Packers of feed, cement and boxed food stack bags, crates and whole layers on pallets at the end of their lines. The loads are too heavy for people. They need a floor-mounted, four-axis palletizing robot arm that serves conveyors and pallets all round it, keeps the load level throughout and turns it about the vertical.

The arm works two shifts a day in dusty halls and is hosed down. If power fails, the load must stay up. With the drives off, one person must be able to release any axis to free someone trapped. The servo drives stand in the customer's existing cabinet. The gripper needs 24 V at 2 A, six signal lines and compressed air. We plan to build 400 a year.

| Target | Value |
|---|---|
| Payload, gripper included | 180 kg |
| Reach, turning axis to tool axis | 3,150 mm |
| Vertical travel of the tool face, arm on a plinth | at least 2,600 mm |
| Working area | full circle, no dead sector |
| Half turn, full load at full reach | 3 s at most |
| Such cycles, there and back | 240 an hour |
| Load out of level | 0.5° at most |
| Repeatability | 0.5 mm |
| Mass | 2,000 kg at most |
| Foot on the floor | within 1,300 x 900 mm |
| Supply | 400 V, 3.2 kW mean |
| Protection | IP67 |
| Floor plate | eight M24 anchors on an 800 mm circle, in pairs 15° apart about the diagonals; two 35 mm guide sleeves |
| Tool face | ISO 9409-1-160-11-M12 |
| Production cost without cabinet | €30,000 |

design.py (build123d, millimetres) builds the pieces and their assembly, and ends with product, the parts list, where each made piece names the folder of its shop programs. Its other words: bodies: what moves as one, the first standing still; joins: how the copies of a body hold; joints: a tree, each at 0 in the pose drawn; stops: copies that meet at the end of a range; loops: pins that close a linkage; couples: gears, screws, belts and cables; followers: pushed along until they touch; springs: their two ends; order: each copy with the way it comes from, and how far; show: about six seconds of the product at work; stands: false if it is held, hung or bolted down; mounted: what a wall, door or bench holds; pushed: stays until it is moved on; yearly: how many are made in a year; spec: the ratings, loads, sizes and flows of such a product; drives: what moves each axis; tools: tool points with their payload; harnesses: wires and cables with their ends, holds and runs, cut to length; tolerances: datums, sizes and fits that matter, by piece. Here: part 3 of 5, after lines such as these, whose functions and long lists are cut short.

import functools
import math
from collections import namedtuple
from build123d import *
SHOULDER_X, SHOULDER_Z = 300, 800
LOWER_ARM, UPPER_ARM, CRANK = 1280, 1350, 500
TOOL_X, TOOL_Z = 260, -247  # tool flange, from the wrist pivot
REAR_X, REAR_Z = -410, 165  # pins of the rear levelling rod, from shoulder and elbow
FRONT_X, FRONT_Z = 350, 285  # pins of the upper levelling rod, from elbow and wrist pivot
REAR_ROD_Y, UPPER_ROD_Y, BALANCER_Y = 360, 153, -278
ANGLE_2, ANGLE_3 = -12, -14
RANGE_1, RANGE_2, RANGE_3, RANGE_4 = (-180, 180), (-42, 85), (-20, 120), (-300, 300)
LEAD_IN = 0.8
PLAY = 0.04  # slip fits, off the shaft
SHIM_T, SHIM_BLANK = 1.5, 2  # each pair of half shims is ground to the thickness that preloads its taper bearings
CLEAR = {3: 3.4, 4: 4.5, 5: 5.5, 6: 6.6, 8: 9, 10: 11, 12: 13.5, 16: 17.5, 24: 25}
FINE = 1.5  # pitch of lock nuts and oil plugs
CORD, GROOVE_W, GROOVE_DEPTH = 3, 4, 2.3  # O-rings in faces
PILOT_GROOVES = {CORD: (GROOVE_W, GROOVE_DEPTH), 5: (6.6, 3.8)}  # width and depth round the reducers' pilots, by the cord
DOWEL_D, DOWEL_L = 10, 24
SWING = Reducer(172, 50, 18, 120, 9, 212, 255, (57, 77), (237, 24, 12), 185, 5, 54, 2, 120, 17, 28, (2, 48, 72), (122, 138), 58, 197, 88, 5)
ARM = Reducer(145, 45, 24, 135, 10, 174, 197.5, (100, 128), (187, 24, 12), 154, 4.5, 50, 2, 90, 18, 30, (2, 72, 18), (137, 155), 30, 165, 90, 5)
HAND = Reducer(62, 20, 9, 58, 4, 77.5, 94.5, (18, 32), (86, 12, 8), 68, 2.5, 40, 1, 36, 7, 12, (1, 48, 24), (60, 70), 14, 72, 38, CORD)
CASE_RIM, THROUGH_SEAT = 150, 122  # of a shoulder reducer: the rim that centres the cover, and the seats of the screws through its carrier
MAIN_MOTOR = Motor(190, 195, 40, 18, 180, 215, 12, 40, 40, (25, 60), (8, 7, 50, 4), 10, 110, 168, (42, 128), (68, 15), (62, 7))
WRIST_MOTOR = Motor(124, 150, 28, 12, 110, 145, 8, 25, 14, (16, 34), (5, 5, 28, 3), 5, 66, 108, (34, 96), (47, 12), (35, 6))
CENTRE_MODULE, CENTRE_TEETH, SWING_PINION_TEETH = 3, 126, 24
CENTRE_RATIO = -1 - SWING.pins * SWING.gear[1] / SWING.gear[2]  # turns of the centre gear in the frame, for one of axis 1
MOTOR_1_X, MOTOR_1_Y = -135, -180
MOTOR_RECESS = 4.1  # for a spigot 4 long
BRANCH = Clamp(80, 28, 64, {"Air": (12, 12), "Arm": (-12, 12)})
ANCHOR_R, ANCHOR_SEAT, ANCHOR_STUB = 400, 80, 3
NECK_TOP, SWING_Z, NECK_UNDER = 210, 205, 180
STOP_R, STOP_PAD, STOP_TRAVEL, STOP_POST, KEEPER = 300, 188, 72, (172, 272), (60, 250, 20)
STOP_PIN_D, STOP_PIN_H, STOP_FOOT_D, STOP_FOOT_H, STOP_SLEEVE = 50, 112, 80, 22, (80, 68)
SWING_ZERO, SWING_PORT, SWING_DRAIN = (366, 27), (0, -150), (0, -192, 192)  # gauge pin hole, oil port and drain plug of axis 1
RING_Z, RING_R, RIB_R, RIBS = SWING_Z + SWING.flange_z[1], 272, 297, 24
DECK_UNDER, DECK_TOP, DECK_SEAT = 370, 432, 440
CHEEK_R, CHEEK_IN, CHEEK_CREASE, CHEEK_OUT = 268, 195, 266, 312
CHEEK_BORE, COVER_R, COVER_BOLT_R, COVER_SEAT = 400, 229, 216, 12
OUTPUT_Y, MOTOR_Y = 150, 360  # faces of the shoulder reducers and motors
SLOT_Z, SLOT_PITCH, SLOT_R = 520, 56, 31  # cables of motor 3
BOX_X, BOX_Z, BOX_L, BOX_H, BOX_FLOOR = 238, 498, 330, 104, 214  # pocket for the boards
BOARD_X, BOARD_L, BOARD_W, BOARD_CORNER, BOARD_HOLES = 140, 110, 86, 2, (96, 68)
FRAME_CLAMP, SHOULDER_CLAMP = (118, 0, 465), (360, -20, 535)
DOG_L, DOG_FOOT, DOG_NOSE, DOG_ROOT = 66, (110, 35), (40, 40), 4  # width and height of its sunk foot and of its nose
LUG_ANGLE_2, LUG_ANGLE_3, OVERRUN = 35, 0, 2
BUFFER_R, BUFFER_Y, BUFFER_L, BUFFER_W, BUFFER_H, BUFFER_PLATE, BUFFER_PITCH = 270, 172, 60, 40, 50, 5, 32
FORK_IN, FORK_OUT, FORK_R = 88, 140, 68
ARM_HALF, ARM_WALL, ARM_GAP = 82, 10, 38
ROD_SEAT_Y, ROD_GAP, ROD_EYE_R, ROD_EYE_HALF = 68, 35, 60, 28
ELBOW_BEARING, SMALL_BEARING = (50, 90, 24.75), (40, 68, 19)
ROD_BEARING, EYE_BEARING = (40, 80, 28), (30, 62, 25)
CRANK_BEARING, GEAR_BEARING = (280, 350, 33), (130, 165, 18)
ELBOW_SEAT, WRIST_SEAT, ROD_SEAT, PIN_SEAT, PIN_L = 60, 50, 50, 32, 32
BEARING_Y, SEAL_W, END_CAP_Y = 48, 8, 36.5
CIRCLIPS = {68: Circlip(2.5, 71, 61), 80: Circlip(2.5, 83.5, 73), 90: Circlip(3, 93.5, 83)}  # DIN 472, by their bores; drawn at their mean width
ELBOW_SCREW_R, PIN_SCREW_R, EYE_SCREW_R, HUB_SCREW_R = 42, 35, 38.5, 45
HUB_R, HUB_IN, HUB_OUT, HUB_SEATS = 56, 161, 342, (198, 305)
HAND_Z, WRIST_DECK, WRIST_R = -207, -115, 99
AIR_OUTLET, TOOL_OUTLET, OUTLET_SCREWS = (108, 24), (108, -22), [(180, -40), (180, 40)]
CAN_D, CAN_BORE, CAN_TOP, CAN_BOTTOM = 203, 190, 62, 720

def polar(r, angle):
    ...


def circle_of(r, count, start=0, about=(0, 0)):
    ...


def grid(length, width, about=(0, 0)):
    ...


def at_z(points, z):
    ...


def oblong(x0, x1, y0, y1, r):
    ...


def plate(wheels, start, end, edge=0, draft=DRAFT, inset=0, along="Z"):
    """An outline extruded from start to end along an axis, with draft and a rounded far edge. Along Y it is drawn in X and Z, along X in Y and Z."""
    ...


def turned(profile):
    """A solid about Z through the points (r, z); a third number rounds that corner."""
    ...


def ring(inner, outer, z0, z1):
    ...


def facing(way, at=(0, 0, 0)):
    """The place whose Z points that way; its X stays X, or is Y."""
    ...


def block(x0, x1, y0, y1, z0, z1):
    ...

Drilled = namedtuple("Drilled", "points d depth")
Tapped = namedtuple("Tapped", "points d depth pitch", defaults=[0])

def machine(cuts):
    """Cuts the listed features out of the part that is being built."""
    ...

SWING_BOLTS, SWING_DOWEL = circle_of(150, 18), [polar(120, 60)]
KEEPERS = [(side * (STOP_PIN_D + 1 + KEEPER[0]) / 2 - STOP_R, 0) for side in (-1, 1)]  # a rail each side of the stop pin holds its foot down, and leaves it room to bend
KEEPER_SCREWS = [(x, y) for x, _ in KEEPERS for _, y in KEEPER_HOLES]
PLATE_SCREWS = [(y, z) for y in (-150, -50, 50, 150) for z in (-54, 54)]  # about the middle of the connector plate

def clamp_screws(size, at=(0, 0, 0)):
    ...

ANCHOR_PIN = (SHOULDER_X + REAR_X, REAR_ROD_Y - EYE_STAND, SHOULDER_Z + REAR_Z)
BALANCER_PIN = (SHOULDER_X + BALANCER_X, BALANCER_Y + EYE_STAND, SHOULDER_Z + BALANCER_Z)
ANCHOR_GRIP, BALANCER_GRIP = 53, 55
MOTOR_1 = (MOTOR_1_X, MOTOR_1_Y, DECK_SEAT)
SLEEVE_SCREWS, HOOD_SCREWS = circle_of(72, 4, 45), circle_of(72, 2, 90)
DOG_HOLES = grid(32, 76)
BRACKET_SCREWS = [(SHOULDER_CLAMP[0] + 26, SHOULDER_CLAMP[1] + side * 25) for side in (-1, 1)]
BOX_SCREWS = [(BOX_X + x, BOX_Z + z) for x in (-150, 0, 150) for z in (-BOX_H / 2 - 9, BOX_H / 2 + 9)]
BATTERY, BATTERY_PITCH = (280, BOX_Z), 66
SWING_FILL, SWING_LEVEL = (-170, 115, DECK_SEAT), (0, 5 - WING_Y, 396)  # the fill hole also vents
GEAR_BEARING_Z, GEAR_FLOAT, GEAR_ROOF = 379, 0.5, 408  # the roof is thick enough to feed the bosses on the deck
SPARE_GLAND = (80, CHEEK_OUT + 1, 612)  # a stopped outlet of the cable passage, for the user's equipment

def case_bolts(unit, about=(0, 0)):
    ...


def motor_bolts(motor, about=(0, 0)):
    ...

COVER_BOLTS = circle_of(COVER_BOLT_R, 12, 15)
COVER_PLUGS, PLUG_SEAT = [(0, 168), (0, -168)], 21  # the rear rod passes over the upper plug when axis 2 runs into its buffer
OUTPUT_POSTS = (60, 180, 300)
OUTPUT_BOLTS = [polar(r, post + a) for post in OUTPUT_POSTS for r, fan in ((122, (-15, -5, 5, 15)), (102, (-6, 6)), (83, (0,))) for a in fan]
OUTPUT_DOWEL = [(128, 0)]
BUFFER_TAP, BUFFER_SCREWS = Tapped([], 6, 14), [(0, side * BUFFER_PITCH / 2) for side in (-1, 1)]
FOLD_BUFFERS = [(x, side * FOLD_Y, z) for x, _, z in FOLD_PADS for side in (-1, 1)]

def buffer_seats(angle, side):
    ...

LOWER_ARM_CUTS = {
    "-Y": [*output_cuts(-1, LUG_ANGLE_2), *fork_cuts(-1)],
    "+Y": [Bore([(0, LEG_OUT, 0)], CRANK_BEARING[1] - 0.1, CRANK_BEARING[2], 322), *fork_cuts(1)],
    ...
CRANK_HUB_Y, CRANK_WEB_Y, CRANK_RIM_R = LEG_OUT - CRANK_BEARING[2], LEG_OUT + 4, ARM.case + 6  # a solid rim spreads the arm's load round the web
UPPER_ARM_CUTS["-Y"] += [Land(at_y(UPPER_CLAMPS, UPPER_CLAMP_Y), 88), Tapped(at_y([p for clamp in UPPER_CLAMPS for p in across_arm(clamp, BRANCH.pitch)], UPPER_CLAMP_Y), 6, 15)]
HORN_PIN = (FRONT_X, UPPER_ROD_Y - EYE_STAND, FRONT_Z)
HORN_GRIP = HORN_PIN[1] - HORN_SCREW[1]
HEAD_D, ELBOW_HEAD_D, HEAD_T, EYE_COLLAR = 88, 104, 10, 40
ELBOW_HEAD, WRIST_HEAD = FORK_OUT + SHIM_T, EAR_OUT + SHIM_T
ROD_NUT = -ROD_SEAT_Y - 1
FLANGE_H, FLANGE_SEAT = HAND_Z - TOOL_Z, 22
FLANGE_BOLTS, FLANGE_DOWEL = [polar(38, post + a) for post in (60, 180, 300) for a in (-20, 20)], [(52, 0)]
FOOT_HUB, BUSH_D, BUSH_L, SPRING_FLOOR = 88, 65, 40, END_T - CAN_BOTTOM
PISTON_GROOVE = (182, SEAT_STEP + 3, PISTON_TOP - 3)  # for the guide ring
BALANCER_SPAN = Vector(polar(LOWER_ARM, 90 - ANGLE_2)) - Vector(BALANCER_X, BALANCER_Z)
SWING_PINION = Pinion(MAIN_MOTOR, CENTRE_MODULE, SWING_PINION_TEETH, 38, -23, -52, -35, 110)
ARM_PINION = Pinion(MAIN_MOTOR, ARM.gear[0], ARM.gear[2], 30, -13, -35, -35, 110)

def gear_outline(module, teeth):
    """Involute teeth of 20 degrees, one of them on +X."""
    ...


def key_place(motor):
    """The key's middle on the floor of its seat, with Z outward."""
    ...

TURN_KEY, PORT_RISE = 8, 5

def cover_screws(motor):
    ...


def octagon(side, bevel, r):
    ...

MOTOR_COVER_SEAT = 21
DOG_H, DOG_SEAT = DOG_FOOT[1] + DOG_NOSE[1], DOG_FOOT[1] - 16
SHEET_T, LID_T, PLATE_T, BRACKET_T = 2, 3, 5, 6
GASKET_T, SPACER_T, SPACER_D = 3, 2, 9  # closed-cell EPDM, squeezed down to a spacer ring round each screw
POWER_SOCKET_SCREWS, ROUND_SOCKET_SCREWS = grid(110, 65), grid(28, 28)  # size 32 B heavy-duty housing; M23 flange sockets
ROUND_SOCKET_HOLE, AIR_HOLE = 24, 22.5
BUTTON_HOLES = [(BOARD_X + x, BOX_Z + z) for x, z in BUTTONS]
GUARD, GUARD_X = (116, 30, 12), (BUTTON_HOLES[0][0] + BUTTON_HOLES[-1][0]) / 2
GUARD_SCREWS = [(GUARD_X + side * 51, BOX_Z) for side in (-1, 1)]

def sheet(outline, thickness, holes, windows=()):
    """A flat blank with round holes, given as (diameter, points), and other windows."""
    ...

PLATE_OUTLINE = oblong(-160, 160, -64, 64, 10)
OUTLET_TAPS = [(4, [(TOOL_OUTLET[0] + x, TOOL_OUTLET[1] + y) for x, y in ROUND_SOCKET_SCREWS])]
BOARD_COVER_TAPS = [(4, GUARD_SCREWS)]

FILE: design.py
def make_connector_gasket():  # twice as thick as the others, as it lies on a cast face
    return sheet(PLATE_OUTLINE, 2 * GASKET_T, [(SPACER_D, PLATE_SCREWS)], [oblong(-140, 140, -42, 42, 16)])


def make_outlet_plate():
    return sheet(oblong(80, 194, -52, 52, 10), PLATE_T, [(7, OUTLET_SCREWS), (ROUND_SOCKET_HOLE, [TOOL_OUTLET]), (AIR_HOLE, [AIR_OUTLET]), *OUTLET_TAPS])


def shim(outside, bore, screw, holes):
    """Half a ring, which slips in under a shaft's head while the shaft stays in its bearing"""
    with BuildPart() as washer:
        with BuildSketch():
            Circle(outside / 2)
            Circle(bore / 2 + 0.25, mode=Mode.SUBTRACT)
            with Locations(*holes):
                Circle(CLEAR[screw] / 2, mode=Mode.SUBTRACT)
            split(bisect_by=Plane.YZ.offset(0.25))
        extrude(amount=SHIM_T)
    return washer.part


def make_elbow_shim():
    return shim(ELBOW_HEAD_D, ELBOW_SEAT, 8, circle_of(ELBOW_SCREW_R, 6))


def make_wrist_shim():
    return shim(HEAD_D, WRIST_SEAT, 6, circle_of(PIN_SCREW_R, 4, 45))


BOX_OUTLINE = oblong(BOX_X - 182, BOX_X + 182, BOX_Z - 68, BOX_Z + 68, 15)


def make_board_cover():
    return sheet(BOX_OUTLINE, LID_T, [(7, BOX_SCREWS), (14, BUTTON_HOLES), *BOARD_COVER_TAPS])


def make_board_gasket():
    return sheet(BOX_OUTLINE, GASKET_T, [(SPACER_D, BOX_SCREWS)], [oblong(BOX_X - BOX_L / 2, BOX_X + BOX_L / 2, BOX_Z - BOX_H / 2, BOX_Z + BOX_H / 2, 10)])


# Each brake button lies 8 deep in a hole that only a fingertip enters
GUARD_CUTS = {"+Z": [Drilled(at_z(BUTTON_HOLES, GUARD[2]), 19, GUARD[2] + 1), Drilled(at_z(GUARD_SCREWS, GUARD[2]), CLEAR[4], GUARD[2] + 1)]}


def make_button_guard():
    with BuildPart() as guard:
        with Locations((GUARD_X, BOX_Z)):
            Box(*GUARD, align=(Align.CENTER, Align.CENTER, Align.MIN))
        machine(GUARD_CUTS)
    return guard.part


# Cable bracket on the deck: origin under its clamp, X upward, the foot toward -Z
BRACKET_W, BRACKET_FOOT, BRACKET_TIP, BRACKET_H = BRANCH.length, 38, 14, SHOULDER_CLAMP[2] - DECK_SEAT
BRACKET_CUTS = {"+Z": [Tapped(clamp_screws(BRANCH), 6, BRACKET_T + 2.5)],
                "-X": [Drilled([(-BRACKET_H, y - SHOULDER_CLAMP[1], SHOULDER_CLAMP[0] - x) for x, y in BRACKET_SCREWS], CLEAR[6], BRACKET_T + 1)]}


def make_cable_bracket():
    t = BRACKET_T
    with BuildPart() as bracket:
        with BuildSketch(Plane.XZ) as section:
            Polygon((BRACKET_TIP, 0), (-BRACKET_H, 0), (-BRACKET_H, -BRACKET_FOOT), (t - BRACKET_H, -BRACKET_FOOT), (t - BRACKET_H, -t), (BRACKET_TIP, -t), align=None)
            fillet(section.vertices().sort_by_distance((-BRACKET_H, 0, 0))[0], 2 * t)
            fillet(section.vertices().sort_by_distance((t - BRACKET_H, -t, 0))[0], t)
        extrude(amount=BRACKET_W / 2, both=True)
        machine(BRACKET_CUTS)
    return bracket.part


# The hood keeps dirt and fingers from the loose wires that come up through axis 1; Z from the cable sleeve's flange
HOOD_REAR, HOOD_FRONT, HOOD_HALF, HOOD_FOOT, HOOD_H, HOOD_HOLE = -62, 132, 60, 82, 68, 7


def make_cable_hood():
    t = SHEET_T
    with BuildPart() as hood:
        with BuildSketch(Plane.YZ.offset(HOOD_REAR + 2 * t)) as section:
            Polygon((0, HOOD_H), (0, HOOD_H - t), (HOOD_HALF - t, HOOD_H - t), (HOOD_HALF - t, 0), (HOOD_FOOT, 0), (HOOD_FOOT, t), (HOOD_HALF, t), (HOOD_HALF, HOOD_H), align=None)
            for y, z, r in ((HOOD_HALF, HOOD_H, 2 * t), (HOOD_HALF - t, HOOD_H - t, t), (HOOD_HALF - t, 0, 2 * t), (HOOD_HALF, t, t)):
                fillet(section.vertices().sort_by_distance((y, z, 0))[0], r)
        extrude(amount=HOOD_FRONT - HOOD_REAR - 2 * t)
        mirror(about=Plane.XZ)
        with BuildSketch(Plane.XZ) as flap:
            Polygon((HOOD_REAR, 1), (HOOD_REAR + t, 1), (HOOD_REAR + t, HOOD_H - t), (0, HOOD_H - t), (0, HOOD_H), (HOOD_REAR, HOOD_H), align=None)
            fillet(flap.vertices().sort_by_distance((HOOD_REAR, HOOD_H, 0))[0], 2 * t)
            fillet(flap.vertices().sort_by_distance((HOOD_REAR + t, HOOD_H - t, 0))[0], t)
        extrude(amount=HOOD_HALF - 2 * t - 1, both=True)
        with Locations(*HOOD_SCREWS):
            Cylinder(HOOD_HOLE / 2, 2 * t, mode=Mode.SUBTRACT)
    return hood.part


# ================================================================ boards
BOARD_T, POST_1, POST_2 = 1.6, 50, 30
BRAKE_SOCKET, BRAKE_NETS = (44, -12), ("+24V", "GND", "SENSE", "ENABLE", "BRK4", "BRK3", "BRK2", "BRK1")  # Micro-Fit
PEGS = [(BRAKE_SOCKET[0] + 5.82, BRAKE_SOCKET[1] + beside) for beside in (-2.35, 2.35)]


def bare_board(*holes):
    return sheet(oblong(-BOARD_L / 2, BOARD_L / 2, -BOARD_W / 2, BOARD_W / 2, BOARD_CORNER), BOARD_T, [(4.3, grid(*BOARD_HOLES)), *holes])


def make_measurement_board():
    return bare_board()


def make_brake_board():
    return bare_board((3, PEGS))


# ================================================================ bought: fasteners, bearings and seals
def part_of(*solids, less=()):
    with BuildPart() as part:
        add(list(solids))
        if less:
            add(list(less), mode=Mode.SUBTRACT)
    return part.part


def hexagon(flats, z0, z1):
    return Solid.extrude(Face(Wire.make_polygon(at_z(circle_of(flats / math.sqrt(3), 6), z0))), (0, 0, z1 - z0))


CAP_HEADS = {4: (7, 3), 5: (8.5, 4), 6: (10, 5), 8: (13, 6), 10: (16, 8), 12: (18, 10), 16: (24, 14)}  # head, key
BUTTON_HEADS = {5: (9.5, 2.75, 3), 6: (10.5, 3.3, 4), 8: (14, 4.4, 5)}


def make_cap_screw(d, length):
    head, key = CAP_HEADS[d]
    return part_of(turned([(0, -length), (d / 2, -length), (d / 2, 0), (head / 2, 0), (head / 2, 0.9 * d), (head / 2 - 0.1 * d, d), (0, d)]), less=[hexagon(key, 0.45 * d, d)])


def make_button_screw(d, length):
    head, high, key = BUTTON_HEADS[d]
    return part_of(turned([(0, -length), (d / 2, -length), (d / 2, 0), (head / 2, 0), (head / 2, 0.25 * high), (0.25 * head, high), (0, high)]), less=[hexagon(key, 0.4 * high, high)])


def make_hexagon_bolt(length):  # M24
    return part_of(ring(0, 12, -length, 0), hexagon(36, 0, 15))


def make_ring(bore, outside, width):
    return part_of(ring(bore / 2, outside / 2, 0, width))


def make_dowel():
    r = DOWEL_D / 2
    return part_of(turned([(0, 0), (r - 0.5, 0), (r, 1.5), (r, DOWEL_L - 1.5), (r - 0.5, DOWEL_L), (0, DOWEL_L)]))


def make_lock_nut(bore, outside, width):
    return part_of(ring(bore / 2, outside / 2, 0, width), less=[Rot(Z=90 * k) * block(outside / 2 - 2, outside, -2.5, 2.5, 0, width) for k in range(4)])


def make_circlip(bore):
    thick, groove, inside = CIRCLIPS[bore]
    return part_of(ring(inside / 2, groove / 2, 0, thick), less=[block(0, bore, -7, 7, 0, thick)])


def make_key(motor):
    width, height, length, _ = motor.key
    return part_of(plate([(side * (length - width) / 2, 0, width / 2) for side in (-1, 1)], 0, height, draft=0))


def make_standoff(length):  # M4
    return part_of(hexagon(7, 0, length), ring(0, 2, -8, 0), less=[ring(0, 2, length - 10, length)])


def make_oil_plug():
    return part_of(ring(0, 8, -12, 0), ring(0, 10.5, 0, 3), less=[hexagon(8, -4.5, 3)])


def make_buffer():
    holes = [Pos(x, y) * hole for x, y in BUFFER_SCREWS for hole in (ring(0, CLEAR[6] / 2, 0, BUFFER_PLATE), ring(0, 5.5, BUFFER_PLATE, BUFFER_H))]
    return part_of(plate(oblong(-BUFFER_W / 2, BUFFER_W / 2, -BUFFER_L / 2, BUFFER_L / 2, 6), 0, BUFFER_H, 3), less=holes)


def make_o_ring(middle, thick=CORD):
    with BuildPart() as cord:
        Torus(middle / 2, thick / 2)
    return cord.part


def make_end_cap(outside):
    r = outside / 2
    return part_of(turned([(0, 0), (r - 0.5, 0), (r, 1), (r, SEAL_W), (r - 2, SEAL_W), (r - 2, 2), (0, 2)]))


def make_lip_seal(shaft, outside, width):
    """Its lip is drawn as moulded, before the shaft spreads it."""
    r, out = shaft / 2, outside / 2
    lip = min(width, out - r) / 4
    return part_of(turned([(r + lip, 0), (out, 0), (out, width), (out - lip, width), (out - lip, lip), (r + 1.6 * lip, lip), (r + 1.6 * lip, 0.9 * width), (r + lip, 0.9 * width), (r - 0.4 * lip, 0.7 * width)]))


# Taper roller bearings. cone, cup: widths. angle: of the outer raceway, lean: of the rollers. apex: where the cones meet, reach: from there to a roller's middle.
Taper = namedtuple("Taper", "cone cup corner roller count angle lean apex reach")
TAPERS = {SMALL_BEARING: Taper(19, 14.5, 1, 6.6, 22, 13.856, 12.358, -114.304, 126.157), ELBOW_BEARING: Taper(23, 19, 1.5, 9.4, 20, 15.996, 14.12, -126.58, 143.474)}
ON_FLOOR = (Align.CENTER, Align.CENTER, Align.MIN)


def make_taper_cup(bore, outside, width):
    t = TAPERS[bore, outside, width]
    slope = math.tan(math.radians(t.angle))
    with BuildPart() as cup:
        Cylinder(outside / 2, t.cup, align=ON_FLOOR)
        fillet(cup.edges().filter_by(GeomType.CIRCLE).sort_by(Axis.Z)[0], t.corner)
        Cone(0.04 - t.apex * slope, 0.04 + (t.cup - t.apex) * slope, t.cup, align=ON_FLOOR, mode=Mode.SUBTRACT)
    return cup.part


def make_taper_cone(bore, outside, width):
    """With its rollers and cage."""
    t = TAPERS[bore, outside, width]
    half, long = math.radians(t.angle - t.lean), 0.68 * t.cone
    slope = math.tan(math.radians(t.lean) - half)
    low, high = width - 0.87 * t.cone, width - 0.19 * t.cone
    r_low, r_high = (low - t.apex) * slope + 0.05, (high - t.apex) * slope + 0.05
    cage, flare = (bore + outside) / 4 + 0.2 * t.roller, 0.41 * t.cone * math.tan(math.radians(t.lean))
    with BuildPart() as cone:
        with Locations((0, 0, (low + high) / 2)):
            Cone(cage - flare, cage + flare, 0.82 * t.cone)
            Cone(cage - flare - 0.12 * t.roller, cage + flare - 0.12 * t.roller, 0.82 * t.cone, mode=Mode.SUBTRACT)
        with Locations(*[Rot(Z=360 * k / t.count) * Pos(Z=t.apex) * Rot(Y=t.lean) * Pos(Z=t.reach) for k in range(t.count)]):
            Cone((t.reach - long / 2) * math.tan(half), (t.reach + long / 2) * math.tan(half), long)
        with BuildSketch(Plane.XZ):
            Polygon((bore / 2, width - t.cone), (r_low + 0.12 * t.roller, width - t.cone), (r_low + 0.12 * t.roller, low), (r_low, low), (r_high, high),
                    (r_high + 0.35 * t.roller, high), (r_high + 0.35 * t.roller, width), (bore / 2, width), align=None)
        revolve(axis=Axis.Z)
        fillet(cone.edges().filter_by(GeomType.CIRCLE).group_by(Axis.Z)[-1].sort_by(SortBy.RADIUS)[0], t.corner)
    return cone.part


def raceway(bore, outside, width, play=0):
    return Pos(Z=width / 2) * Solid.make_sphere(outside / 2 - (outside - bore) / 10 - play, angle1=-45, angle2=45)


def make_outer_ring(bore, outside, width):
    return part_of(turned([(0, 0), (outside / 2, 0, 1), (outside / 2, width, 1), (0, width)]), less=[raceway(bore, outside, width)])


def make_inner_ring(bore, outside, width):
    land = bore / 2 + (outside - bore) / 6
    band = ring(land - 1, outside / 2, 1.5, width - 1.5) & raceway(bore, outside, width, 0.03)
    return part_of(turned([(bore / 2, 0, 1), (land, 0), (land, width), (bore / 2, width, 1)]), band)


def make_guide_ring():
    return part_of(ring(PISTON_GROOVE[0] / 2, (CAN_BORE - 0.1) / 2, 0, 7.8), less=[block(80, 100, -2, 2, 0, 8)])


def make_floor_anchor():
    """Stud, washer and nut."""
    tip = -ANCHOR_SEAT - ANCHOR_STUB  # it goes on some 200 into the foundation, which is left out
    return part_of(turned([(0, tip), (12, tip), (12, 0), (28, 0), (28, 8), (12, 8), (12, 44, 2), (0, 44)]), hexagon(38, 8, 38))


# ================================================================ bought: cycloidal reducers, Z from the output face
OUTPUT_TAPS = {SWING: [Tapped(at_z(SWING_BOLTS, 0), 16, 30)], ARM: [], HAND: [Tapped(at_z(FLANGE_BOLTS, 0), 10, 16), Tapped([(0, 0, 0)], 16, HAND.plate, FINE)]}
OUTPUT_DOWELS = {SWING: SWING_DOWEL, ARM: OUTPUT_DOWEL, HAND: FLANGE_DOWEL}


def disc_levels(unit):
    return unit.plate + 1, unit.plate + unit.disc + 2


def race_levels(unit):
    return unit.plate - 1 - (unit.race - unit.hub), unit.plate + 2 * unit.disc + 4


def carrier_posts(unit, z0, z1, room=0):
    """The three posts that join the carrier's plates through the discs."""
    if unit is ARM:
        return [plate([(*polar(r, post + a), 10 + room) for r, a in ((83, 0), (122, -15), (123, 0), (122, 15))], z0, z1, draft=0) for post in OUTPUT_POSTS]
    return [Pos(x, y) * ring(0, unit.cam - unit.throw - 1 + room, z0, z1) for x, y in circle_of(unit.crank, 3, 60)]

def make_reducer_case(unit):
    (low, high), end = race_levels(unit), CASE_RIM if unit is ARM else unit.length
    pins = [Pos(x, y) * ring(0, unit.pin, unit.plate + 1, high - 2) for x, y in circle_of(unit.pin_circle, unit.pins)]
    case = unit.case - PLAY / 2
    wall = [(unit.race, unit.nose), (case - 1, unit.nose), (case, unit.nose + 1), (case, unit.flange_z[0]), (unit.flange, unit.flange_z[0]), (unit.flange, unit.flange_z[1]), (case, unit.flange_z[1]),
            (case, end - 1), (case - 1, end), (unit.race, end), (unit.race, high), (unit.pin_circle, high), (unit.pin_circle, unit.plate - 1), (unit.race, unit.plate - 1)]
    width, depth = PILOT_GROOVES[unit.cord]
    groove = ring(unit.case - depth, unit.case, unit.groove_z - width / 2, unit.groove_z + width / 2)
    return part_of(turned(wall), *pins, less=[groove, *[Pos(x, y) * ring(0, CLEAR[unit.bolts[2]] / 2, *unit.flange_z) for x, y in case_bolts(unit)]])


def make_reducer_carrier(unit):
    top, dowel = unit.plate + 2 * unit.disc + 3, OUTPUT_DOWELS[unit]
    hub = unit.hub - PLAY / 2
    holes = [Pos(x, y) * ring(0, unit.journal + 0.02, unit.plate / 2, unit.length) for x, y in circle_of(unit.crank, 3)]
    holes += [Pos(p) * ring(0, taps.d / 2, 0, taps.depth) for taps in OUTPUT_TAPS[unit] for p in taps.points]
    holes.append(plate([(k * dowel[0][0], k * dowel[0][1], DOWEL_D / 2 + 0.01) for k in (0.99, 1.01)], 0, DOWEL_L / 2 + 2, draft=0))  # a radial slot: the dowel only clocks it
    if unit is SWING:
        holes += [ring(0, unit.hollow, 0, unit.plate), ring(0, 65, 0, 12), ring(0, 66.02, 95, unit.length)]
        holes += [Pos(SWING_PORT) * ring(0, 5, 0, unit.plate), facing("-Y", (*SWING_PORT, 22)) * ring(0, 3, 0, 30)]  # oil port, with a branch from over the seal
    if unit is ARM:
        holes += [Pos(x, y) * turned([(0, 0), (CLEAR[12] / 2, 0), (CLEAR[12] / 2, THROUGH_SEAT), (9.5, THROUGH_SEAT), (9.5, unit.length), (0, unit.length)]) for x, y in OUTPUT_BOLTS]
    return part_of(ring(0, hub, 0, unit.plate), ring(unit.hollow, hub, top, unit.length), *carrier_posts(unit, unit.plate, top), less=holes)


def make_reducer_crankshaft(unit):
    module, teeth, _ = unit.gear
    cams = [Pos(side * unit.throw, 0) * ring(0, unit.cam - 0.02, z, z + unit.disc) for side, z in zip((1, -1), disc_levels(unit))]
    gear = Solid.extrude(Pos(Z=unit.gear_z[0]) * Rot(Z=180 / teeth) * gear_outline(module, teeth), (0, 0, unit.gear_z[1] - unit.gear_z[0]))
    return part_of(ring(0, unit.journal, unit.plate / 2, unit.gear_z[0]), *cams, gear)


def make_reducer_disc(unit):
    def lobe_point(t):
        centre = Vector(polar(unit.pin_circle, t)) - Vector(polar(unit.throw, unit.pins * t))
        normal = Vector(polar(unit.pin_circle, t)) - Vector(polar(unit.throw * unit.pins, unit.pins * t))
        return centre - normal.normalized() * (unit.pin + 0.1)

    lobes = unit.pins - 1
    outline = Wire([Edge.make_spline([lobe_point(360 * (k + i / 10) / lobes) for i in range(11)]) for k in range(lobes)])
    holes = [Pos(x, y) * ring(0, unit.cam, 0, unit.disc) for x, y in circle_of(unit.crank, 3)] + carrier_posts(unit, 0, unit.disc, unit.throw + 1)
    return part_of(Solid.extrude(Face(outline), (0, 0, unit.disc)), less=[*holes, ring(0, unit.hollow + unit.throw, 0, unit.disc)])


def make_main_bearing(unit):
    return make_ring(2 * unit.hub, 2 * unit.race, unit.race - unit.hub)


def make_output_seal(unit):
    return make_lip_seal(2 * unit.hub - PLAY, 2 * unit.race, 0.4 * (unit.race - unit.hub))


MOTOR_1_ANGLE = math.degrees(math.atan2(MOTOR_1_Y, MOTOR_1_X))


def make_centre_gear():
    small = Solid.extrude(Pos(Z=121) * gear_outline(SWING.gear[0], SWING.gear[2]), (0, 0, 24))
    large = Solid.extrude(Pos(Z=145) * Rot(Z=MOTOR_1_ANGLE + 180 / CENTRE_TEETH) * gear_outline(CENTRE_MODULE, CENTRE_TEETH), (0, 0, 25))
    seat = GEAR_BEARING[0] / 2
    pilot = turned([(0, 95), (66 - LEAD_IN, 95), (66, 95 + LEAD_IN), (66, 121), (0, 121)])
    journal = turned([(0, 170), (70, 170), (70, 174.5), (seat, 174.5), (seat, 192.5 - LEAD_IN), (seat - LEAD_IN, 192.5), (0, 192.5)])  # the bearing is pressed on up to its shoulder
    return part_of(pilot, small, large, journal, less=[ring(0, SWING.hollow, 90, 200), ring(78, 172, 156, 171)])


# ================================================================ bought: servo motors, Z from the flange face
POWER_PLUGS, SIGNAL_PLUG = {MAIN_MOTOR: (40, 46, 66), WRIST_MOTOR: (23, 28, 40)}, (12, 15, 34)  # thread, across, length beyond the socket
SOCKET_H, SOCKET_X = 10, 18


def motor_levels(motor):
    """Front bearing, winding room, rear bearing and brake."""
    front, rear = motor.stack[0] - 18, motor.stack[1] + 18
    return front - motor.bearing[1], front, rear, rear + motor.bearing[1] + 4


def motor_socket(motor, side):
    """The mouth of the power socket (1) or the resolver socket (-1)."""
    return facing("+Y", (side * SOCKET_X, motor.side / 2 + SOCKET_H, motor.length - 24))


def make_motor_housing(motor):
    first, front, rear, brake = motor_levels(motor)
    notch, h = motor.circle / 2 / math.sqrt(2) - motor.thread, motor.side / 2
    with BuildPart() as housing:
        add([plate(octagon(motor.side, motor.thread, 4), 0, motor.length, draft=0), ring(0, (motor.spigot - PLAY) / 2, -4, 0)])
        add([motor_socket(motor, side) * ring(0, plug[0] / 2, -SOCKET_H, 0) for side, plug in ((1, POWER_PLUGS[motor]), (-1, SIGNAL_PLUG))])
        flute = plate(oblong(notch, h + 30, notch, h + 30, motor.thread), motor.flange, motor.length, draft=0)
        add([Rot(Z=90 * k) * flute for k in range(4)], mode=Mode.SUBTRACT)
        if motor is MAIN_MOTOR:  # a step runs along each edge of the flutes, with a notch near the back
            steps = [block(notch - wide, h, side * h - 4, side * h + 4, z0, z1) for side in (-1, 1) for wide, z0, z1 in ((8, motor.flange, motor.length), (14, motor.length - 34, motor.length - 20))]
            add([Rot(Z=90 * k) * cut for k in range(4) for cut in steps], mode=Mode.SUBTRACT)
        add([facing(way, (side * h, -h / 2, motor.length - 22)) * ring(0, 4, -6, 0) for way, side in (("+X", 1), ("-X", -1))], mode=Mode.SUBTRACT)
        add([ring(0, motor.stator / 2, front, rear), ring(0, motor.bearing[0] / 2, first, brake - 4), ring(0, motor.shaft / 2 + 0.5, -4, brake), ring(0, motor.stator / 2 - 5, brake, motor.length),
             ring(0, motor.seal[0] / 2, -4, motor.seal[1] - 4),
             *[Pos(x, y) * ring(0, CLEAR[motor.thread] / 2, 0, motor.flange) for x, y in motor_bolts(motor)],
             *[Pos(x, y) * ring(0, 2.5, motor.length - 14, motor.length) for x, y in cover_screws(motor)]], mode=Mode.SUBTRACT)
    return housing.part


def make_motor_stator(motor):
    bore, (z0, z1) = motor.rotor / 2 + 1, motor.stack
    return part_of(ring(bore, motor.stator / 2, z0, z1), turned([(bore + 3, z0 - 14, 5), (motor.stator / 2 - 5, z0 - 14, 5), (motor.stator / 2 - 5, z1 + 14, 5), (bore + 3, z1 + 14, 5)]))


def make_motor_rotor(motor):
    brake, (bore, deep), (width, height, _, sunk) = motor_levels(motor)[3], motor.socket, motor.key
    floor = deep - motor.stub
    return part_of(ring(0, motor.shaft / 2, -motor.stub, motor.length - 4), ring(0, motor.rotor / 2, *motor.stack), ring(0, motor.rotor / 2, brake + 4, brake + 8), ring(0, 8, motor.length - 4, motor.length + 14),
                   less=[ring(0, bore / 2, -motor.stub, floor), block(0, bore / 2 + height - sunk + 0.3, -width / 2, width / 2, -motor.stub, floor), ring(0, motor.centre_screw / 2, floor, floor + 18),
                         hexagon(TURN_KEY, motor.length, motor.length + 14)])


def make_motor_bearing(motor):
    return make_ring(motor.shaft + PLAY, *motor.bearing)


def make_motor_seal(motor):
    return make_lip_seal(motor.shaft, *motor.seal)


def make_motor_brake(motor):
    z = motor_levels(motor)[3]
    return part_of(ring(motor.shaft / 2 + 2, motor.stator / 2 - 8, z, motor.length - 2), less=[ring(0, motor.rotor / 2 + 2, z + 3.8, z + 8.2)])


def make_motor_resolver():
    return make_ring(16.6, 52, 16)


def make_plug(thread, across, length):
    r = across / 2
    return part_of(turned([(thread / 2, -8), (r, -8), (r, 10), (r - 2, 12), (r - 2, 0.6 * length), (0.7 * r, 0.7 * length), (0.7 * r, length - 2), (0.7 * r - 1, length), (0, length), (0, 0), (thread / 2, 0)]))


# ================================================================ bought: electrical fittings
# Where each harness lies in a bushing, and its diameter there
CHEEK_BUSH, CHEEK_BUSH_L, BOX_BORES = {"Power": (9, 22), "Signal": (-14, 10)}, 32, {"Power": 7.5, "Signal": 13}
SLOT_BUSH, SLOT_WALL = {"Power": (SOCKET_X, 11), "Signal": (-SOCKET_X, 5)}, 16
SOCKET_BACK, AIR_BACK, EARTH_WASHER_T, EARTH_LUG_T = 18, 26, 0.7, 0.8
AIR_STEM, AIR_ARM, AIR_KNEE = 20, 22, Pos(Z=10) * Rot(Y=-45)  # it turns the hose toward the wrist pivot


def make_cable_clamp(size):
    bores = [facing("+X", (0, y, size.height / 2)) * ring(0, d / 2, -13, 13) for y, d in size.lanes.values()]
    holes = [Pos(p) * ring(0, CLEAR[6] / 2, 0, size.height) for p in clamp_screws(size)]
    return part_of(plate(oblong(-12, 12, -size.length / 2, size.length / 2, 4), 0, size.height, draft=0), less=bores + holes)


def make_power_socket():
    return part_of(plate(oblong(-62, 62, -45, 45, 4), 0, 5, draft=0), plate(oblong(-47, 47, -41, 41, 5), 5, 28, draft=0), plate(oblong(-40, 40, -34, 34, 2), -SOCKET_BACK, 0, draft=0),
                   less=[block(-42, 42, -36, 36, 12, 28), *[Pos(x, y) * ring(0, CLEAR[5] / 2, 0, 5) for x, y in POWER_SOCKET_SCREWS]])


def make_round_socket():
    return part_of(plate(oblong(-19, 19, -19, 19, 4), 0, 5, draft=0), ring(0, 11.5, -SOCKET_BACK, 24),
                   less=[ring(0, 9.5, 12, 24), *[Pos(x, y) * ring(0, CLEAR[4] / 2, 0, 5) for x, y in ROUND_SOCKET_SCREWS]])


def make_air_fitting():
    return part_of(hexagon(27, 0, 16), ring(0, 11, -AIR_BACK, 0), less=[ring(0, 6, -AIR_BACK, AIR_STEM - AIR_BACK), ring(0, 4, -AIR_BACK, 4), ring(0, 8.3, 4, 16)])


def make_air_elbow():
    return part_of(ring(0, 6, -AIR_STEM, 0), ring(0, 8, 0, 10), AIR_KNEE * Solid.make_sphere(11), AIR_KNEE * ring(0, 10, 0, AIR_ARM),
                   less=[ring(0, 4, -AIR_STEM, 11), AIR_KNEE * ring(0, 4.5, -2, AIR_ARM)])


def make_bushing(hole, wall, bores):
    r = hole / 2
    return part_of(turned([(0, -wall), (r - 1.5, -wall), (r, 3 - wall), (r, 0), (r + 3, 0), (r + 3, 3), (0, 3)]), less=[Pos(x, 0) * ring(0, d / 2, -wall, 3) for x, d in bores])


def make_slot_bush():
    outline = [(side * SLOT_PITCH / 2, 0, SLOT_R) for side in (-1, 1)]
    return part_of(plate(outline, 0, -SLOT_WALL, 2, draft=0), plate(outline, 0, 2, 1, draft=0, inset=-3), less=[Pos(x, 0) * ring(0, d / 2, -SLOT_WALL, 2) for x, d in SLOT_BUSH.values()])


def make_spare_gland():
    return part_of(ring(0, 8, -8, 0), hexagon(22, 0, 5), ring(0, 9, 5, 12), hexagon(22, 12, 22), turned([(0, 22), (10.5, 22), (10.5, 28, 4), (0, 28)]))


def make_button_cap():
    return part_of(turned([(0, -LID_T - 2.5), (3, -LID_T - 2.5), (3, -LID_T - 1), (8, -LID_T - 1), (8, -LID_T), (7, -LID_T), (7, 0), (9, 0), (9, 4, 3), (0, 4)]))


def make_battery():
    return part_of(plate(oblong(-14, 14, -40, 40, 4), 0, 3, draft=0), plate(oblong(-14, 14, -27, 27, 4), 3, 29, 3, draft=0),
                   less=[Pos(0, side * BATTERY_PITCH / 2) * ring(0, CLEAR[4] / 2, 0, 3) for side in (-1, 1)])


# ================================================================ where the links stand
ROBOT = Pos(Z=ANCHOR_STUB) * Rot(Z=180)  # the pads stand on the foundation, and only the anchors' stubs reach down to zero
AT_SHOULDER = ROBOT * Pos(SHOULDER_X, 0, SHOULDER_Z)
AT_LOWER = AT_SHOULDER * Rot(Y=ANGLE_2)
AT_CRANK = AT_SHOULDER * Rot(Y=ANGLE_3)
AT_ELBOW = AT_LOWER * Pos(Z=LOWER_ARM) * Rot(Y=-ANGLE_2)
AT_UPPER = AT_ELBOW * Rot(Y=ANGLE_3)
AT_WRIST = AT_UPPER * Pos(X=UPPER_ARM) * Rot(Y=-ANGLE_3)
AT_TOOL = AT_WRIST * Pos(TOOL_X, 0, TOOL_Z)
AT_DRIVE_ROD = AT_CRANK * Pos(X=-CRANK) * Rot(Y=ANGLE_2 - ANGLE_3)
AT_REAR_ROD = AT_SHOULDER * Pos(REAR_X, REAR_ROD_Y, REAR_Z) * Rot(Y=ANGLE_2)
AT_UPPER_ROD = AT_ELBOW * Pos(FRONT_X, UPPER_ROD_Y, FRONT_Z) * Rot(Y=90 + ANGLE_3)
AT_BALANCER = AT_ELBOW * Pos(Y=BALANCER_Y) * Rot(Y=math.degrees(math.atan2(BALANCER_SPAN.X, BALANCER_SPAN.Y)))
AT_PISTON_EYE = AT_BALANCER * Pos(Z=-BALANCER_SPAN.length)
OVER, IN_GROOVE = Rot(X=180), Pos(Z=CORD / 2 - GROOVE_DEPTH)


def point(place, *at):
    return [round(v, 4) for v in (place * Pos(*(at or (0, 0, 0)))).position]


def way_of(place, *way):
    return [round(v, 6) for v in (place * Pos(*(way or (0, 0, 1)))).position - place.position]


UP, DOWN, ACROSS, BACK_ACROSS = [0, 0, 1], [0, 0, -1], way_of(ROBOT, 0, 1, 0), way_of(ROBOT, 0, -1, 0)

# ================================================================ the fitter's list
PLACES, BODIES, JOINS, JOINTS, COUPLES, ORDER = {}, {}, [], [], [], [[]]


def copy(piece, body, place):
    PLACES.setdefault(piece, []).append(place)
    name = f"{piece}-{len(PLACES[piece])}"
    BODIES.setdefault(body, []).append(name)
    return name


def step(names, way, travel):
    ORDER[-1].append({"put": names, "from": way, "travel": travel})


def fit(piece, body, *places, way=None, travel=60, **joins):
    """One step of the order. The copies come along their own Z unless told otherwise, and are joined as in press="Frame-1"."""
    names = [copy(piece, body, place) for place in places]
    step(names, way or way_of(places[0]), travel)
    JOINS.extend([name, other, how] for name in names for how, other in joins.items())
    return names[0]


def screws(size, body, face, points, z=0, sunk=0):
    fit(size, body, *[face * Pos(x, y, z) for x, y, *_ in points], travel=int(size.rpartition("x")[2]) + sunk + 2)


def bench():
    """What follows is built aside, until hoist."""
    ORDER.append([])


def hoist(name, way=None, travel=0, path=None):
    steps = ORDER.pop()
    steps[0] = {"put": steps[0]["put"]} if "put" in steps[0] else steps[0]
    ORDER[-1] += [{"group": name, "steps": steps}, {"put": ["@" + name], **({"path": path} if path else {"from": way, "travel": travel})}]


def hinge(name, on, moves, place, axis, **more):
    JOINTS.append({"name": name, "type": "hinge", "on": on, "moves": moves, "at": point(place), "axis": axis, **more})


def bearing(kind, place, housing, shaft, way=None):
    """Both rings go in together. housing, shaft: (body, copy); without the copy, the ring has play on its seat."""
    rings = [copy(f"{kind} outer ring", housing[0], place), copy(f"{kind} inner ring", shaft[0], place)]
    step(rings, way or way_of(place), 60)
    # A ring under a nut, cap or circlip is a push fit that these hold
    JOINS.extend([name, seat, "press"] for name, (_, seat) in zip(rings, (housing, shaft)) if seat)


def dowel(body, piece, face, at):
    fit("Dowel", body, face * Pos(*at, -DOWEL_L / 2), press=piece)  # m6 in H7, both drawn at their nominal size


def link_pin(body, piece, face, grip, screw="Thread-locked screw"):
    """Pressed in up to its collar, and held there by a screw from behind. The eye's thrust washer goes on the collar."""
    pin = fit("Link pin", body, face, press=piece)
    screws(f"{screw} M8x{35 if grip > 50 else 20}", body, face * OVER, [(0, 0)], grip)
    fit("Eye washer", body, face)
    return pin


def next_copy(piece, later=0):
    return f"{piece}-{len(PLACES.get(piece, [])) + 1 + later}"


def reducer(kind, unit, axis, direction, case, carrier, turn=0):
    """The parts of one reducer and their motion. case, carrier: (body, place). turn: of the carrier in the case."""
    names = [copy(f"{kind} reducer case", *case), copy(f"{kind} reducer carrier", *carrier), copy(f"{kind} reducer seal", case[0], case[1] * Pos(Z=unit.nose))]
    names += [copy(f"{kind} reducer main bearing", case[0], case[1] * Pos(Z=z)) for z in race_levels(unit)]
    ratio, output = (unit.pins, names[0]) if unit is SWING else (-unit.pins, names[1])
    cranks = []
    for k, (x, y) in enumerate(circle_of(unit.crank, 3), 1):
        body, place = f"{axis} crankshaft {k}", carrier[1] * Pos(x, y) * Rot(Z=-unit.pins * turn)
        cranks.append(copy(f"{kind} reducer crankshaft", body, place))
        hinge(body, carrier[0], body, place * Pos(Z=unit.plate), direction)
    for k, (side, z) in enumerate(zip((1, -1), disc_levels(unit)), 1):
        body, place = f"{axis} disc {k}", carrier[1] * Pos(*polar(side * unit.throw, -unit.pins * turn), z)
        names.append(copy(f"{kind} reducer disc", body, place))
        hinge(body, f"{axis} crankshaft 1", body, place * Pos(unit.crank, 0, unit.disc / 2), direction)
        COUPLES.append({"follows": body, "drive": axis, "ratio": -ratio, "between": [names[-1], output], "unit": True})
    drive = axis
    if unit is SWING:
        drive, ratio, output = "centre gear", unit.pins / CENTRE_RATIO, "Axis 1 reducer centre gear-1"
    COUPLES.extend({"follows": f"{axis} crankshaft {k}", "drive": drive, "ratio": ratio, "between": [crank, output], "unit": True} for k, crank in enumerate(cranks, 1))
    return names + cranks


def fit_centre_gear():
    """The gear stands on the press's anvil while its bearing is pressed on by the inner ring; then it is lowered into the reducer.
    The outer ring, on which the load stands still, slides into the frame with an oil-proof retaining compound, so that no press force goes through the balls."""
    bench()
    gear = fit("Axis 1 reducer centre gear", "centre gear", ROBOT * Pos(Z=SWING_Z))
    bearing("Centre gear bearing", ROBOT * Pos(Z=GEAR_BEARING_Z + GEAR_FLOAT), ("frame", None), ("centre gear", gear))
    JOINS.append(["Centre gear bearing outer ring-1", "Frame-1", "glue"])
    hoist("centre gear with its bearing", UP, 60)


def fit_reducer(kind, unit, parts, body, way, travel):
    """A reducer goes in with an O-ring stretched into the groove of its pilot."""
    bench()
    step(parts, way, travel)
    fit(f"{kind} case O-ring", body, PLACES[f"{kind} reducer case"][-1] * Pos(Z=unit.groove_z), way=[-v for v in way], travel=100, snap=parts[0])
    if unit is SWING:
        fit_centre_gear()
    hoist(f"{parts[0].lower()} with its O-ring", way, travel)


MOTOR_PLACES, DRIVEN_BY = {}, {}


def servo(kind, gear_name, p, axis, direction, body, place, spin):
    """A motor with its pinion, screwed to its seat, with its cover and plugs. spin: how the rotor stands."""
    motor, rotor = p.motor, f"{axis} rotor"
    first, _, rear, _ = motor_levels(motor)
    fit(f"{kind} motor O-ring", body, place * Pos(Z=-MOTOR_RECESS) * IN_GROOVE)
    bench()
    names = [copy(f"{kind} motor {part}", body, place) for part in ("housing", "stator", "brake")] + [copy(f"{kind} motor rotor", rotor, spin)]
    names += [copy(f"{kind} motor bearing", body, place * Pos(Z=z)) for z in (first, rear)] + [copy(f"{kind} motor resolver", body, place * Pos(Z=motor.length - 2))]
    names.append(copy(f"{kind} motor seal", body, place * Pos(Z=motor.seal[1] - 4) * OVER))  # its lip faces the oil
    step(names, UP, 0)
    shaft_end = spin * Pos(Z=-motor.stub)
    bench()
    gear = fit(gear_name, rotor, shaft_end, press=names[3])
    fit(f"{kind} pinion key", rotor, shaft_end * key_place(motor).location, travel=40, press=gear)  # a close fit, shut in by the motor's shaft
    hoist(f"{axis} pinion", way_of(spin, 0, 0, -1), 70)
    screws(f"Thread-locked screw M{motor.centre_screw}x{p.screw}", rotor, shaft_end * Pos(Z=p.screw_seat) * OVER, [(0, 0)])
    hoist(f"{axis} motor", way_of(place), 130)
    screws("Screw M12x35" if motor is MAIN_MOTOR else "Screw M8x25", body, place, motor_bolts(motor), motor.flange)
    bench()
    fit(f"{kind} motor cover", body, place * Pos(Z=motor.length))
    fit(f"{kind} motor cover O-ring", body, place * Pos(Z=motor.length) * OVER * IN_GROOVE)
    fit("Oil plug", body, place * Pos(Z=motor.length + motor.cover + PORT_RISE))  # the same plug closes the way to the shaft's end
    hoist(f"{axis} motor cover", way_of(place), 60)
    screws("Screw M5x30", body, place, cover_screws(motor), motor.length + MOTOR_COVER_SEAT)
    plugs = {side: fit(plug, body, place * motor_socket(motor, side), travel=12) for side, plug in ((1, f"{kind} power plug"), (-1, "Resolver plug"))}
    hinge(rotor, body, rotor, place * Pos(Z=rear), direction)
    MOTOR_PLACES[axis], DRIVEN_BY[axis] = (names[0], motor, place, plugs), [names[1], names[3]]
    return gear


def from_pose(limits, angle):
    return [v - angle for v in limits]


hinge("axis 1", "base", "frame", ROBOT * Pos(Z=RING_Z), UP, range=list(RANGE_1))
# The two ranges hang together: the controller keeps the arms 20 to 160 degrees apart, and buffers on the lower arm stand 2 degrees beyond.
hinge("axis 2", "frame", "lower arm", AT_SHOULDER, ACROSS, range=from_pose(RANGE_2, ANGLE_2), after={"axis 3": 21 - ANGLE_3})
hinge("axis 3", "frame", "crank", AT_SHOULDER, ACROSS, range=from_pose(RANGE_3, ANGLE_3), after={"axis 2": 50 - ANGLE_2})
hinge("elbow", "lower arm", "upper arm", AT_ELBOW, ACROSS)
hinge("wrist pivot", "upper arm", "wrist", AT_WRIST, ACROSS)
hinge("axis 4", "wrist", "flange", AT_TOOL * Pos(Z=FLANGE_H), UP, range=list(RANGE_4))
hinge("crank pin", "crank", "drive rod", AT_DRIVE_ROD, ACROSS)
hinge("triangle pivot", "lower arm", "triangle", AT_ELBOW * Pos(Y=HUB_SEATS[0]), ACROSS)
hinge("rear rod pin", "frame", "rear rod", AT_REAR_ROD, ACROSS)
hinge("upper rod pin", "triangle", "upper rod", AT_UPPER_ROD, ACROSS)
hinge("balancer pin", "lower arm", "balancer", AT_BALANCER, ACROSS)
JOINTS.append({"name": "balancer stroke", "type": "slide", "on": "balancer", "moves": "piston", "at": point(AT_BALANCER, 0, 0, SPRING_FLOOR), "axis": way_of(AT_BALANCER, 0, 0, -1)})
# The dog pushes the stop pin along its slot, so that axis 1 has its full turn; the pin reaches the end at 182 degrees.
JOINTS.append({"name": "stop pin", "type": "slide", "on": "base", "moves": "stop pin", "at": point(ROBOT, -STOP_R, 0, STOP_PAD), "axis": ACROSS, "range": [-STOP_TRAVEL, STOP_TRAVEL]})

# ---------------------------------------------------------------- 1. base and axis 1
ORDER[-1].append({"put": [copy("Base", "base", ROBOT)]})
stop_pin = ROBOT * Pos(-STOP_R, 0, STOP_PAD - STOP_FOOT_H - 0.3)
fit("Stop pin", "stop pin", stop_pin)
fit("Stop keeper", "base", *[ROBOT * Pos(at) for at in at_z(KEEPERS, STOP_PAD)], travel=120)
screws("Screw M16x45", "base", ROBOT, KEEPER_SCREWS, STOP_PAD + KEEPER[2])
fit("Stop sleeve", "stop pin", stop_pin * Pos(Z=STOP_PIN_H - STOP_SLEEVE[1]), travel=80, press="Stop pin-1")  # sold undersize, and drawn as pushed on
swing = ROBOT * Pos(Z=SWING_Z)
dowel("base", "Base-1", swing, *SWING_DOWEL)
fit("Drain O-ring", "base", swing * Pos(SWING_PORT) * IN_GROOVE)
fit("Oil plug", "base", ROBOT * facing("-Y", SWING_DRAIN))

# ---------------------------------------------------------------- 2. frame: the reducer is screwed to it on the bench, and then to the base, which stands on trestles
bench()
fit("Frame", "frame", ROBOT)
dog = ROBOT * Pos(STOP_R, 0, RING_Z + DOG_FOOT[1]) * OVER
fit("Stop dog", "frame", dog)
screws("Screw M16x50", "frame", dog, DOG_HOLES, DOG_SEAT, DOG_H - DOG_SEAT)
anchor_pin = link_pin("frame", "Frame-1", ROBOT * facing("+Y", ANCHOR_PIN), ANCHOR_GRIP)
balancer_pin = link_pin("frame", "Frame-1", ROBOT * facing("-Y", BALANCER_PIN), BALANCER_GRIP)
parts = reducer("Axis 1", SWING, "axis 1", UP, ("frame", swing), ("base", swing))
fit_reducer("Axis 1", SWING, parts, "frame", DOWN, 130)
hinge("centre gear", "frame", "centre gear", ROBOT * Pos(Z=GEAR_BEARING_Z), UP)
COUPLES.append({"follows": "centre gear", "drive": "axis 1", "ratio": CENTRE_RATIO, "between": ["Axis 1 reducer centre gear-1", "Axis 1 reducer crankshaft-1"], "unit": True})
screws("Screw M12x40", "frame", swing * Pos(Z=SWING.flange_z[0]) * OVER, case_bolts(SWING))
deck = ROBOT * Pos(Z=DECK_SEAT)
fit("Sleeve O-ring", "frame", deck * IN_GROOVE)
fit("Cable sleeve", "frame", deck, travel=260)
screws("Screw M6x20", "frame", deck, SLEEVE_SCREWS, 8)
fit("Sleeve seal", "base", swing, way=DOWN, press="Axis 1 reducer carrier-1")
fit("Oil plug", "frame", ROBOT * Pos(SWING_FILL))
fit("Oil plug", "frame", ROBOT * facing("-Y", SWING_LEVEL))
fit("Spare gland", "frame", ROBOT * facing("+Y", SPARE_GLAND))
hoist("frame", UP, 200)
screws("Screw M16x50", "base", ROBOT * Pos(Z=NECK_UNDER) * OVER, SWING_BOLTS)

# ---------------------------------------------------------------- 3. lower arm and crank
OUTPUTS = {"axis 2": ("lower arm", "Lower arm-1", AT_LOWER, "-Y", LUG_ANGLE_2, -1), "axis 3": ("crank", "Crank-1", AT_CRANK, "+Y", LUG_ANGLE_3, 1)}


def buffers(body, seats):
    for seat in seats:
        fit("Buffer", body, seat, travel=20)
        screws("Thread-locked screw M6x16", body, seat, BUFFER_SCREWS, BUFFER_PLATE, BUFFER_H)


def dress_output(axis):
    body, piece, link, way, lug, side = OUTPUTS[axis]
    face = link * facing(way) * Pos(Z=OUTPUT_Y)
    dowel(body, piece, face, *OUTPUT_DOWEL)
    fit("Output O-ring", body, face * IN_GROOVE)
    buffers(body, [link * seat for seat in buffer_seats(lug, side)])


bench()
fit("Lower arm", "lower arm", AT_LOWER)
dress_output("axis 2")
buffers("lower arm", [AT_LOWER * facing("-X", p) for p in FOLD_BUFFERS])
bearing("Crank bearing", AT_LOWER * facing("+Y", (0, CRANK_HUB_Y, 0)), ("lower arm", "Lower arm-1"), ("crank", None))
# The hub slides into the ring with a slow retaining compound, which sets once both reducers are tight, so that the bearing sits without strain
fit("Crank", "crank", AT_CRANK, way=ACROSS, travel=300, glue="Crank bearing inner ring-1")
dress_output("axis 3")
hoist("lower arm", path=[way_of(ROBOT, 600, 0, 400)])

# ---------------------------------------------------------------- 4. shoulder drives; each case is tightened after its carrier, so that that of axis 3 settles in line
for axis, (body, _, link, way, _, side) in OUTPUTS.items():
    fixed, turning = AT_SHOULDER * facing(way), link * facing(way)
    turn = side * (ANGLE_3 if side > 0 else ANGLE_2)
    parts = reducer("Shoulder", ARM, axis, ACROSS, ("frame", fixed * Pos(Z=OUTPUT_Y)), (body, turning * Pos(Z=OUTPUT_Y)), turn)
    fit_reducer("Shoulder", ARM, parts, "frame", way_of(fixed), 200)
    screws("Thread-locked screw M12x160", body, turning, OUTPUT_BOLTS, OUTPUT_Y + THROUGH_SEAT, ARM.length - THROUGH_SEAT)  # the thread lock also seals them
    screws("Screw M12x50", "frame", fixed, case_bolts(ARM), OUTPUT_Y + ARM.flange_z[1])
    cover = fixed * Pos(Z=CHEEK_OUT)
    bench()
    fit("Gearbox cover", "frame", cover)
    fit("Cover O-ring", "frame", cover * OVER * IN_GROOVE)
    hoist(f"{axis} cover", way_of(fixed), 60)
    screws("Screw M10x30", "frame", cover, COVER_BOLTS, COVER_SEAT)
    fit("Oil plug", "frame", *[cover * Pos(x, y, PLUG_SEAT) for x, y in COVER_PLUGS])
    gear = servo("Main", "Shoulder pinion", ARM_PINION, axis, ACROSS, "frame", fixed * Pos(Z=MOTOR_Y) * Rot(Z=90 - 90 * side), turning * Pos(Z=MOTOR_Y) * Rot(Z=turn * ARM.pins * ARM.gear[1] / ARM.gear[2]))
    COUPLES.append({"follows": f"{axis} rotor", "drive": f"{axis} crankshaft 1", "ratio": -1 / ARM.pins - ARM.gear[1] / ARM.gear[2], "between": [gear, parts[-3]], "planet": True})


# ---------------------------------------------------------------- 5. upper arm and drive rod; the taper bearings are packed with grease for life, between cap and seal
def stub_shaft(piece, shims, body, place, seat):
    fit(piece, body, place, travel=115)
    for half in (place * Pos(Z=seat), place * Pos(Z=seat) * Rot(Z=180)):
        fit(shims, body, half, way=way_of(half, 1, 0, 0))


bench()
fit("Upper arm", "upper arm", AT_UPPER)
for way in ("+Y", "-Y"):
    for kind, x, (_, bore, _), shafts in (("Elbow", 0, ELBOW_BEARING, "lower arm"), ("Pivot", UPPER_ARM, SMALL_BEARING, "wrist")):
        place = AT_UPPER * facing(way, (x, 0, 0))
        fit(f"{kind} end cap", "upper arm", place * Pos(Z=END_CAP_Y), press="Upper arm-1")
        fit(f"Circlip {bore}", "upper arm", place * Pos(Z=BEARING_Y - CIRCLIPS[bore].thick), snap="Upper arm-1")
        bearing(f"{kind} bearing", place * Pos(Z=BEARING_Y), ("upper arm", "Upper arm-1"), (shafts, None))
        fit(f"{kind} seal", "upper arm", place * Pos(Z=ARM_HALF) * OVER, way=way_of(place), press="Upper arm-1")
hoist("upper arm", way_of(AT_LOWER), 300)
for way, shaft in (("+Y", "Triangle shaft"), ("-Y", "Balancer shaft")):
    place = AT_LOWER * facing(way, (0, 0, LOWER_ARM))
    stub_shaft(shaft, "Elbow shim", "lower arm", place, FORK_OUT)
    screws("Screw M8x25", "lower arm", place, circle_of(ELBOW_SCREW_R, 6), ELBOW_HEAD + HEAD_T)

ROD_FORKS = (("crank", AT_CRANK), ("upper arm", AT_UPPER))
bench()
fit("Drive rod", "drive rod", AT_DRIVE_ROD)
for k, (body, link) in enumerate(ROD_FORKS, 1):
    place = link * facing("+Y", (-CRANK, 0, 0))
    bearing("Drive rod bearing", place * Pos(Z=-ROD_BEARING[2] / 2), ("drive rod", "Drive rod-1"), (body, f"Rod pin-{k}"))
    fit("Circlip 80", "drive rod", place * Pos(Z=ROD_BEARING[2] / 2), snap="Drive rod-1")
    fit("Rod ring", "drive rod", place, press="Drive rod-1")
hoist("drive rod", way_of(AT_CRANK, -1, 0, 0), 200)
for body, link in ROD_FORKS:
    place = link * facing("+Y", (-CRANK, 0, 0))
    fit("Rod pin", body, place, travel=155)
    screws("Thread-locked screw M6x16", body, place, circle_of(PIN_SCREW_R, 4, 45), ROD_SEAT_Y + HEAD_T - 6)
    fit("Rod sleeve", body, place, way=BACK_ACROSS)
    fit("Lock nut KM8", body, place * Pos(Z=ROD_NUT) * OVER, travel=14)
gear = servo("Main", "Axis 1 pinion", SWING_PINION, "axis 1", UP, "frame", ROBOT * Pos(MOTOR_1) * Rot(Z=180), ROBOT * Pos(MOTOR_1) * Rot(Z=MOTOR_1_ANGLE + 180))
COUPLES.append({"follows": "axis 1 rotor", "drive": "centre gear", "ratio": -CENTRE_TEETH / SWING_PINION_TEETH, "between": [gear, "Axis 1 reducer centre gear-1"]})

# ---------------------------------------------------------------- 6. wrist
def round_socket(piece, body, place):
    fit(piece, body, place)
    screws("Screw M4x10", body, place, ROUND_SOCKET_SCREWS, 5)


def air_fitting(body, place):
    fit("Air fitting", body, place)
    fit("Air fitting nut", body, place * Pos(Z=-PLATE_T) * OVER, travel=30)


bench()
fit("Wrist housing", "wrist", AT_WRIST)
horn_pin = link_pin("wrist", "Wrist housing-1", AT_WRIST * facing("+Y", HORN_PIN), HORN_GRIP, "Thread-locked button screw")
hand = AT_WRIST * Pos(TOOL_X, 0, HAND_Z)
parts = reducer("Wrist", HAND, "axis 4", UP, ("wrist", hand), ("flange", hand))
fit_reducer("Wrist", HAND, parts, "wrist", DOWN, 80)
screws("Screw M8x30", "wrist", hand * Pos(Z=HAND.flange_z[0]) * OVER, case_bolts(HAND))
bench()
fit("Tool flange", "flange", AT_TOOL)
